**Wheel bearing for light trailers**

**Who and why**
- For makers of light trailer axles and the workshops that service them.
- They need a single-row tapered roller bearing, fitted in opposed pairs. The spindle stands still and the hub turns.

**Volume and cost**
- 500,000 a year.
- Factory cost of 8 dollars at most.

**Fits existing axles**
- Spindle: nominal 35 mm, bearing bore 34.988 mm. Shoulder 45 mm across, with a fillet of up to 3.5 mm radius.
- Nut washer: 39 mm across, 16.764 mm from the spindle shoulder.
- Hub seat: bearing outside diameter 59.131 mm, seat 15 mm deep. Shoulder bore 53 mm, fillet 1.27 mm radius.
- Spindle shoulder to hub shoulder: 15.875 mm.
- Moving parts may reach 2.5 mm past the hub shoulder, around the washer.

**Loads and duty**
- Kerb strike: 35 kN radial, within the static rating of ISO 76.
- Cornering: 10 kN thrust, in one direction.
- Life: 200,000 km at a mean equivalent load of 6 kN, by ISO 281, on a wheel that rolls 2 m per turn.
- Speed: up to 120 km/h, or 1,000 r/min.

**Environment**
- -30 to +100 °C near the brake.
- The hub supplies seals and grease. Customers use different greases, so the bearing ships without any.
- Up to a year on an indoor shelf without rust.

**Fitting**
- The part in the hub is pressed in alone, on the bench.
- Everything else is greased by hand and slid on to the spindle as one set. Nothing may drop out while it is handled, either way up.

**Design reasoning**

**What has to fit between 35 and 59 mm**

The axle fixes the outline. Between the bore and the outside there are (59.131 − 34.988)/2 = 12.07 mm for two rings and a roller. The brief asks for 35 kN of static radial load, and I size for 40 kN to keep something in hand. The 10 kN of thrust always comes from the same side, because the opposed bearing takes the other direction.

The hub half is pressed in alone, so the outer ring must lift off freely. It therefore gets a plain conical raceway without ribs. Everything that guides or keeps the rollers goes on the inner ring, the cone, or in a cage.

**One apex, and how steep**

The rollers roll without slip only if both raceways and all roller axes meet at one point on the bearing's axis. I put that apex 90 mm ahead of the cone's small face. The outer ring, the cup, has its raceway at 15° and the cone at 11.7°. The roller's axis lies between them at 13.35°, and its flank tapers 1.65° a side.

A steeper cup would take thrust better, but there is no room for it. At 25°, with the same 13.5 mm ring width and the same thin edge, the small end of the raceway falls to a radius of 21.7 mm. That is 4.2 mm outside the bore, and the roller alone needs more than 5 mm. At 15° the cornering thrust loads each roller with 10,000/(21 × sin 15°) = 1.8 kN, well below the kerb strike.

**Twenty-one slim rollers**

The rollers have a mean diameter of 5.74 mm and a length of 10.5 mm, on a pitch circle of 46 mm. The cone's ground raceway is 9.09 mm long between its two relief grooves. ISO 76 gives 44 × (1 − 5.54/45.97) × 21 × 9.09 × 5.54 = 40.9 kN, where 5.54 mm is the roller diameter times cos 15°.

I consider 17 rollers of 7 mm, which fill the circle about equally. They rate 39 kN, so nothing is gained, and they take 0.63 mm out of each ring. The cone's wall is only about 1.5 mm at the small relief groove, so I stay with 21.

Leaving out the cage would make room for 25 rollers and about a fifth more rating. But at 1,000 r/min of the hub each roller spins at about 3,950 r/min relative to its neighbours' centres, and touching rollers would rub at 2.4 m/s. They would also fall out on the bench. The cage stays.

At 40 kN the top roller carries about 5 × 40,000/(21 × cos 15°) = 9.9 kN. Spread evenly over 9.09 mm, that presses the cone at √(9,860 × 113,000/(π × 9.09 × 2.52)) = 3.9 GPa, against the 4.0 GPa on which the rating rests. That calls for hardened bearing steel, so rings and rollers are 100Cr6 at 61 HRC.

The rollers run past both ends of the cone's raceway, so a straight flank would dig into its edges. I keep the middle 4.5 mm straight and let the last 3 mm at each end fall away by 0.03 mm.

**The squeeze toward the large rib**

The two raceways differ by 3.3°, so each roller is pushed toward its large end by sin 3.3°, or 5.8% of its load. That is about 0.6 kN at the top roller. A rib 46 mm across on the cone stops it.

The roller's end is a sphere of 90 mm radius, smaller than its 104.8 mm distance from the apex. It touches the rib at a spot with an oil wedge around it. The rib's face leans 12.1°, which puts the spot at a radius of 22.3 mm, in the middle of the usable band from 21.9 to 22.8 mm. Were it square to the raceway, at 11.7°, the spot would move in to 21.7 mm and fall into the relief groove.

**Keeping the set together**

The cage is a conical pressing in 1 mm DC01 steel. Its wall lies outside the roller axes, and its pockets are 5.0 mm wide at the small end and 5.5 mm at the large end. Both are narrower than the roller there, so no roller falls outward. The inner edges of the bars are pressed to slopes that enclose 45°, with 0.07 mm of play on each. A roller can lift 0.07/sin 22.5° = 0.18 mm.

To stop rollers and cage sliding off together, the cone has a small rib 40 mm across, which overlaps the roller ends by 0.8 mm. I estimate that the cage sags another 0.29 mm, which leaves 0.33 mm of hold.

A turned brass cage would do the same work, but needs 10.5 million milled pockets a year, and the cost aim rules that out. A moulded polyamide cage would have to pass its bars through gaps of about 1.1 mm between the rollers, and I don't trust plastic bars that thin in hot grease beside a brake.

**Making half a million**

Cup and cone are hot forged, annealed, turned in two chuckings, hardened and ground, and their raceways are superfinished. The cup's raceway is open at both ends, so the wheel passes straight through. On the cone, a groove at each rib gives the wheel somewhere to run out.

At 10.5 million rollers a year, turning them from bar is too dear. They are cold headed from wire, tumbled, hardened and ground. The taper lets them leave the die, and the 0.4 mm edge rounds suit a blank whose corners don't fill.

The cage is blanked from strip, drawn, pierced with its windows, tumbled and closed at assembly. An indexing punch cuts the 21 windows one after another.

No component is bought in; only bar, wire and strip are. The parts stay bright and are oiled, since plating has no place on rolling faces and the customer adds the grease.

**Putting it together**

The cage comes with its small end spread by 0.8 mm. The rollers, of one size group, go into the pockets from inside. The cone then enters small rib first; the rollers' small ends tip outward to let the rib pass and drop in behind it. A die closes the cage, and the set is one piece. The cup goes on to gauge the width and comes off again for packing.

**Check against the brief**

- *Axle and hub sizes:* met. Bore 34.988, outside 59.131, cone width 16.764 and width over both back faces 15.875 mm. The cone's 3.5 mm back chamfer and the cup's 1.3 mm corner clear the fillets of 3.5 and 1.27 mm, provided that the drawings give the chamfer and the corner as least sizes. The 39 mm washer passes inside the cage's 42 mm flange.
- *Seat depth of 15 mm:* met, with a cup 13.5 mm wide. Cups for this seat are commonly 11.938 mm, so mine stands 1.56 mm further out, and a hub with its seal close behind may not take it. The axle makers have to confirm where their seals sit before release; if one is in the way, the cup must be narrower.
- *Room past the hub shoulder:* met, at 1.89 mm of 2.5 mm with the cage's end play used up.
- *35 kN radial:* met by calculation, at 40.9 kN.
- *10 kN thrust:* met by calculation, at 1.8 kN a roller against the 9.9 kN that the top one carries at 40 kN radial. If it comes together with the kerb strike, ISO 76 gives 0.5 × 35 + 0.82 × 10 = 25.7 kN, so the 35 kN still governs.
- *Life:* met by calculation. ISO 281 gives a dynamic rating of about 33 kN, so (33/6)^(10/3) = 290 million turns, or about 580,000 km against the 200,000 km asked.
- *1,000 r/min, -30 to +100 °C, and a year on the shelf:* to be tested.
- *Hub part pressed in alone:* met, since the cup has no ribs and lifts off the rollers.
- *Nothing drops out:* to be tested. The 0.33 mm of hold rests on my estimate of the sag.
- *8 dollars at 500,000 a year:* not costed. Headed rollers and a pressed cage serve it. 

One thing needs watching in production. The groove at the large rib undercuts both faces, so it has to be turned with an angled form tool before hardening.

design.py (build123d, millimetres) builds the pieces and their assembly, and ends with product, the parts list, where each made piece names the folder of its shop programs. Its other words: bodies: what moves as one, the first standing still; joints: a tree, each at 0 in the pose drawn; after: joints that move first; loose: taken away before the rest moves; couples: gears, screws, belts and cables; order: each copy with the way it comes from, and how far; show: about six seconds of the product at work; stands: false if it is held, hung or bolted down; mounted: what a wall, door or bench holds; set: formed after fitting; part_of: the larger machine; yearly: how many are made in a year; spec: the ratings, loads, sizes and flows of such a product; aside: pushed off its place meanwhile.

FILE: design.py
"""Single-row tapered roller bearing: the cone with its rollers and cage, and the cup that lifts off them."""
from math import cos, degrees, pi, radians, sin, tan

from build123d import *


# The rings and the cage are built about z, with z = 0 at the cone's small face and the large end toward +z.
BORE = 34.988
OUTSIDE = 59.131
WIDTH = 15.875

# Both raceways and all rollers meet in one apex on the axis, so that the rollers roll without slip.
APEX = 90  # ahead of the cone's small face
CUP_ANGLE = 15
CONE_ANGLE = 11.7
AXIS_ANGLE = (CUP_ANGLE + CONE_ANGLE) / 2
TAPER = (CUP_ANGLE - CONE_ANGLE) / 2

# Rollers
ROLLERS = 21
ROLLER_START = 94.3  # from the apex to the small end
ROLLER_LENGTH = 10.5
ROLLER_EDGE = 0.4
CROWN, CROWN_LENGTH = 0.03, 3  # the flank falls away in an arc at each end, which unloads the raceway's edges
END_RADIUS = 90  # the large end is a sphere
DIMPLE_R, DIMPLE_DEPTH = 2.5, 0.3  # in the large end

# Cone
CONE_WIDTH = 16.764
FRONT_CHAMFER = 0.45
BACK_CHAMFER = 3.5  # clears the spindle's fillet
SMALL_RIB_D = 40  # it stands twice as high as the rollers can lift when the cage sags
RIB_PLAY = 0.25  # from the rollers to the small rib
LARGE_RIB_D = 46
RIB_ANGLE = 12.1  # the lean of the large rib's face, so that the rollers' ends bear on its middle
RIB_EDGE = 0.2
RELIEF_R = 0.5  # a round groove at each rib lets the wheel run out and holds oil
RELIEF_WIDTH, RELIEF_DROP = 0.9, 0.7  # the small rib's groove
UNDER_RACE, UNDER_RIB = 0.15, 0.1  # the large rib's groove undercuts both faces

# Cup
CUP_WIDTH = 13.5
CUP_CORNER = 1.3
THIN_CORNER = 0.4
CUP_CHAMFER = 0.2

# Cage
SHEET = 1
CAGE_RISE = 1.85  # the wall's outside, above the rollers' axes
CAGE_FRONT, CAGE_BACK = -0.85, 13.6  # with its end play it stays within 2 of the cup's thick face
CAGE_BEND = 1.7
FLANGE_BORE = 42
POCKET_SMALL, POCKET_LARGE = 5, 5.5
POCKET_CORNER = 0.2
END_PLAY = 0.15
WINDOW_ANGLE = 45  # between the two slopes of a pocket
SIDE_PLAY = 0.07  # from the roller to each slope
SPREAD = 0.8  # the small end stands out so far until the cone is in


def ray(angle, along, out=0):
    """(r, z) of the point so far along a line from the apex, and so far outside it."""
    a = radians(angle)
    return along * sin(a) + out * cos(a), along * cos(a) - out * sin(a) - APEX


def rib(angle, along, d):
    """(r, z) at diameter d of the face that stands square to a line from the apex."""
    a = radians(angle)
    return d / 2, (along - d / 2 * sin(a)) / cos(a) - APEX


def cup_radius(z):
    return (APEX + z) * tan(radians(CUP_ANGLE))


def roller_radius(z):
    return (ROLLER_START + z) * tan(radians(TAPER))


def slope_width(z, height):
    """Half the room between a pocket's slopes, so far along the roller and above its axis."""
    half = radians(WINDOW_ANGLE / 2)
    return (roller_radius(z) + SIDE_PLAY) / cos(half) - height * tan(half)


def seats(spread=0):
    """The rollers' places: z runs along a roller from its small end, x points outward."""
    r, z = ray(AXIS_ANGLE, ROLLER_START, spread)
    first = Location((r, 0, z), (0, AXIS_ANGLE - degrees(spread / CAGE_BACK), 0))
    return [Rot(0, 0, 360 * k / ROLLERS) * first for k in range(ROLLERS)]


def cage_side(depth, spread=0, run_on=0):
    """The cage's bend and rim as (r, z), so deep under its outer skin."""
    wall = Plane(seats(spread)[0])
    start, way = wall.from_local_coords((CAGE_RISE - depth, 0, 0)), wall.z_dir
    return [(start.X + (z - start.Z) * way.X / way.Z, z) for z in (CAGE_FRONT + depth, CAGE_BACK + run_on)]


def flange_bore(spread=0):
    """The flange keeps its width, and moves out with the wall as that is spread."""
    return FLANGE_BORE + 2.4 * spread


def window(spread=0):
    """A pocket's corners as (across, along). Closing leaves the bars as wide as they are, so a spread pocket is wider by all that the pitch loses."""
    ends = [(width / 2 + pi / ROLLERS * spread * (1 - z / CAGE_BACK), z) for width, z in ((POCKET_SMALL, POCKET_START), (POCKET_LARGE, POCKET_END))]
    return ends + [(-half, z) for half, z in reversed(ends)]


def corners(sketch, *points):
    return [sketch.vertices().sort_by_distance(point)[0] for point in points]


CUP_BACK = CONE_WIDTH - WIDTH
CUP_FRONT = CUP_BACK + CUP_WIDTH
CUP_RACEWAY = [(cup_radius(z), z) for z in (CUP_BACK, CUP_FRONT)]
RACE_START, RACE_END = ROLLER_START - RIB_PLAY, ROLLER_START + ROLLER_LENGTH
UNDERCUT_AT = RACE_END + UNDER_RIB - RELIEF_R
UNDERCUT = ray(CONE_ANGLE, UNDERCUT_AT, RELIEF_R - UNDER_RACE)
RACEWAY = ray(CONE_ANGLE, RACE_START + RELIEF_WIDTH), ray(CONE_ANGLE, UNDERCUT_AT)
SMALL_RIB, SMALL_ROOT = rib(CONE_ANGLE, RACE_START, SMALL_RIB_D), ray(CONE_ANGLE, RACE_START, -RELIEF_DROP)
LARGE_RIB, LARGE_ROOT = rib(RIB_ANGLE, RACE_END, LARGE_RIB_D), rib(RIB_ANGLE, RACE_END, 2 * UNDERCUT[0])
POCKET_START, POCKET_END = -END_PLAY, ROLLER_LENGTH + END_PLAY


def make_cup():
    thick, thin = (OUTSIDE / 2, CUP_BACK), (OUTSIDE / 2, CUP_FRONT)
    with BuildPart() as cup:
        with BuildSketch(Plane.XZ) as section:
            Polygon(thin, thick, *CUP_RACEWAY, align=None)
            chamfer(corners(section, *CUP_RACEWAY), CUP_CHAMFER)
            fillet(corners(section, thick), CUP_CORNER)
            fillet(corners(section, thin), THIN_CORNER)
        revolve(axis=Axis.Z)
    return cup.part


def make_cone():
    front, back = [(BORE / 2, 0), (SMALL_RIB_D / 2, 0)], [(LARGE_RIB_D / 2, CONE_WIDTH), (BORE / 2, CONE_WIDTH)]
    with BuildPart() as cone:
        with BuildSketch(Plane.XZ) as section:
            Polygon(*front, SMALL_RIB, SMALL_ROOT, *RACEWAY, LARGE_ROOT, LARGE_RIB, *back, align=None)
            chamfer(corners(section, *front), FRONT_CHAMFER)
            chamfer(corners(section, LARGE_RIB, back[0]), RIB_EDGE)
            chamfer(corners(section, back[1]), BACK_CHAMFER)
            fillet(corners(section, SMALL_ROOT), RELIEF_R)
            with Locations(UNDERCUT):
                Circle(RELIEF_R, mode=Mode.SUBTRACT)
        revolve(axis=Axis.Z)
    return cone.part


def make_roller():
    small, large = [(roller_radius(z) - CROWN, z) for z in (0, ROLLER_LENGTH)]
    with BuildPart() as roller:
        with BuildSketch(Plane.XZ) as section:
            with BuildLine():
                flank = Line([(roller_radius(z), z) for z in (CROWN_LENGTH, ROLLER_LENGTH - CROWN_LENGTH)])
                TangentArc(flank @ 0, small, tangent=-(flank % 0))
                TangentArc(flank @ 1, large, tangent=flank % 1)
                Polyline(small, (0, 0), (0, ROLLER_LENGTH), large)
            make_face()
            with Locations((0, ROLLER_LENGTH - END_RADIUS)):
                Circle(END_RADIUS, mode=Mode.INTERSECT)
            fillet(corners(section, small, large), ROLLER_EDGE)
            with Locations((0, ROLLER_LENGTH - DIMPLE_DEPTH + DIMPLE_R)):
                Circle(DIMPLE_R, mode=Mode.SUBTRACT)
        revolve(axis=Axis.Z)
    return roller.part


def cage_dish(spread=0):
    (outer_bend, outer_rim), (inner_bend, inner_rim) = cage_side(0, spread), cage_side(SHEET, spread)
    bore = flange_bore(spread) / 2
    with BuildPart() as dish:
        with BuildSketch(Plane.XZ) as section:
            Polygon((bore, CAGE_FRONT), outer_bend, outer_rim, inner_rim, inner_bend, (bore, CAGE_FRONT + SHEET), align=None)
            fillet(corners(section, outer_bend), CAGE_BEND)
            fillet(corners(section, inner_bend), CAGE_BEND - SHEET)
        revolve(axis=Axis.Z)
    return dish.part


def make_cage():
    with BuildPart() as pocket:
        with BuildSketch(Plane.YZ) as outline:
            Polygon(*window(), align=None)
            fillet(outline.vertices(), POCKET_CORNER)
        extrude(amount=CAGE_RISE + SHEET)
    with BuildPart() as slopes:  # the bars' inner edges, which guide the roller and keep it in
        for z in (POCKET_START, POCKET_END):
            foot, top = slope_width(z, 0), slope_width(z, CAGE_RISE)
            with BuildSketch(Plane.XY.offset(z)):
                Polygon((0, -foot), (CAGE_RISE, -top), (CAGE_RISE, top), (0, foot), align=None)
        loft(ruled=True)
    with BuildPart() as cage:
        add(cage_dish())
        with Locations(seats()):
            add(pocket.part, mode=Mode.SUBTRACT)
            add(slopes.part, mode=Mode.SUBTRACT)
    return cage.part


CONE_AT = Location((0, 0, 40), (-90, 0, 180))
CUP_AT = Location((-26.5, 63, OUTSIDE / 2), (0, 0, 12)) * Rot(-90, 0, 0)

if __name__ == "__main__":
    roller = make_roller()
    assembly = Compound(children=[
        CONE_AT * make_cone(),  # Cone-1
        CONE_AT * make_cage(),  # Cage-1
        *[CONE_AT * seat * roller for seat in seats()],  # Roller
        CUP_AT * make_cup(),  # Cup-1
    ])

# The fitter swings the cup aside, brings it past the cone, swings it into line and pushes it home on the rollers.
SEATED, CLEAR = 61.5, 85  # how far forward it has come by then, and at the most
SLACK = 0.3  # the end play with which the rollers run free in the cup, before it is taken up
cup_way, cone_way = Plane(CUP_AT).z_dir, Plane(CONE_AT).z_dir
chord = CONE_AT.position + cone_way * SEATED - CUP_AT.position
swing_axis = chord.cross(cone_way - cup_way).normalized()
swing = swing_axis.cross(cup_way).get_signed_angle(swing_axis.cross(cone_way), swing_axis)
swing_at = CUP_AT.position + chord / 2 + swing_axis.cross(chord) / (2 * tan(radians(swing / 2)))

# The rollers roll round the fixed cone, and the cage goes with them at 0.56 of the speed of hub and cup.
SPIN = sin(radians(CONE_ANGLE)) / sin(radians(TAPER))  # turns of a roller to one of the cage
LIFT = 0.85  # a roller's small end lifts so far to pass the small rib
rollers = {f"Roller-{k + 1}": Plane(CONE_AT * seat) for k, seat in enumerate(seats())}
rolling = {"drive": "Roller-1", "friction": True, "planet": True}

product = {
    "name": "Tapered roller bearing",
    "yearly": 500000,
    "pieces": {
        "Cone": {"folder": "cone", "material": "bearing steel 100Cr6", "finish": "polished steel"},
        "Cup": {"folder": "cup", "material": "bearing steel 100Cr6", "finish": "polished steel"},
        "Roller": {"folder": "roller", "material": "bearing steel 100Cr6", "finish": "polished steel"},
        "Cage": {"folder": "cage", "material": "steel DC01", "finish": "steel", "set": True},
    },
    "bodies": {"cone": ["Cone-1"], "cage": ["Cage-1"], "cup": ["Cup-1"], **{name: [name] for name in rollers}},
    "joints": [
        # No pins: the cage floats on the rollers, and they lie with play in its pockets
        {"name": "cage", "type": "hinge", "on": "cone", "moves": "cage", "at": CONE_AT.position, "axis": cone_way},
        *[{"name": name, "type": "hinge", "on": "cage", "moves": name, "at": p.origin, "axis": p.z_dir} for name, p in rollers.items()],
        {"name": "fit", "type": "turn-slide", "on": "cone", "moves": "cup", "at": swing_at, "axis": -cone_way, "about": swing_axis,
         "range": [0, CLEAR], "after": {"fit.turn": -swing}, "loose": True},
    ],
    "couples": [{"follows": "cage", "ratio": 1 / SPIN, "between": ["Roller-1", "Cone-1"], **rolling},
                *[{"follows": name, "ratio": 1, "between": [name, "Cone-1"], **rolling} for name in list(rollers)[1:]]],
    "order": [{"put": ["Cage-1"]},
              *[{"put": [name], "from": -p.x_dir, "travel": 8} for name, p in rollers.items()],
              # The rollers tip about their large ends in the spread cage, which is closed after this step
              {"put": ["Cone-1"], "from": cone_way, "travel": 20, "aside": {name: p.x_dir * LIFT for name, p in rollers.items()}},
              {"put": ["Cup-1"], "from": [0, 0, 1], "travel": 70}],
    "show": [{"move": {"Roller-1": 120 * SPIN}, "seconds": 1.2, "steady": True},
             {"move": {"fit.turn": -swing}, "seconds": 0.5},
             {"move": {"fit.slide": CLEAR}, "seconds": 0.7},
             {"move": {"fit.turn": swing}, "seconds": 0.7},
             {"move": {"fit.slide": SEATED + SLACK}, "seconds": 0.5},
             {"move": {"Roller-1": 360 * SPIN}, "seconds": 2.4, "steady": True},
             {"move": {"fit.slide": SEATED}, "seconds": 0.2}],
    "stands": False,
    "mounted": ["Cone-1"],
    "part_of": "wheel hub",
    # The static rating: the hub presses on the cup, which passes it to rollers, cone and spindle only when seated
    "spec": {"grams": 170, "loads": [{"on": "Cup-1", "newtons": 40000, "way": [0, 0, 1]}]},
}
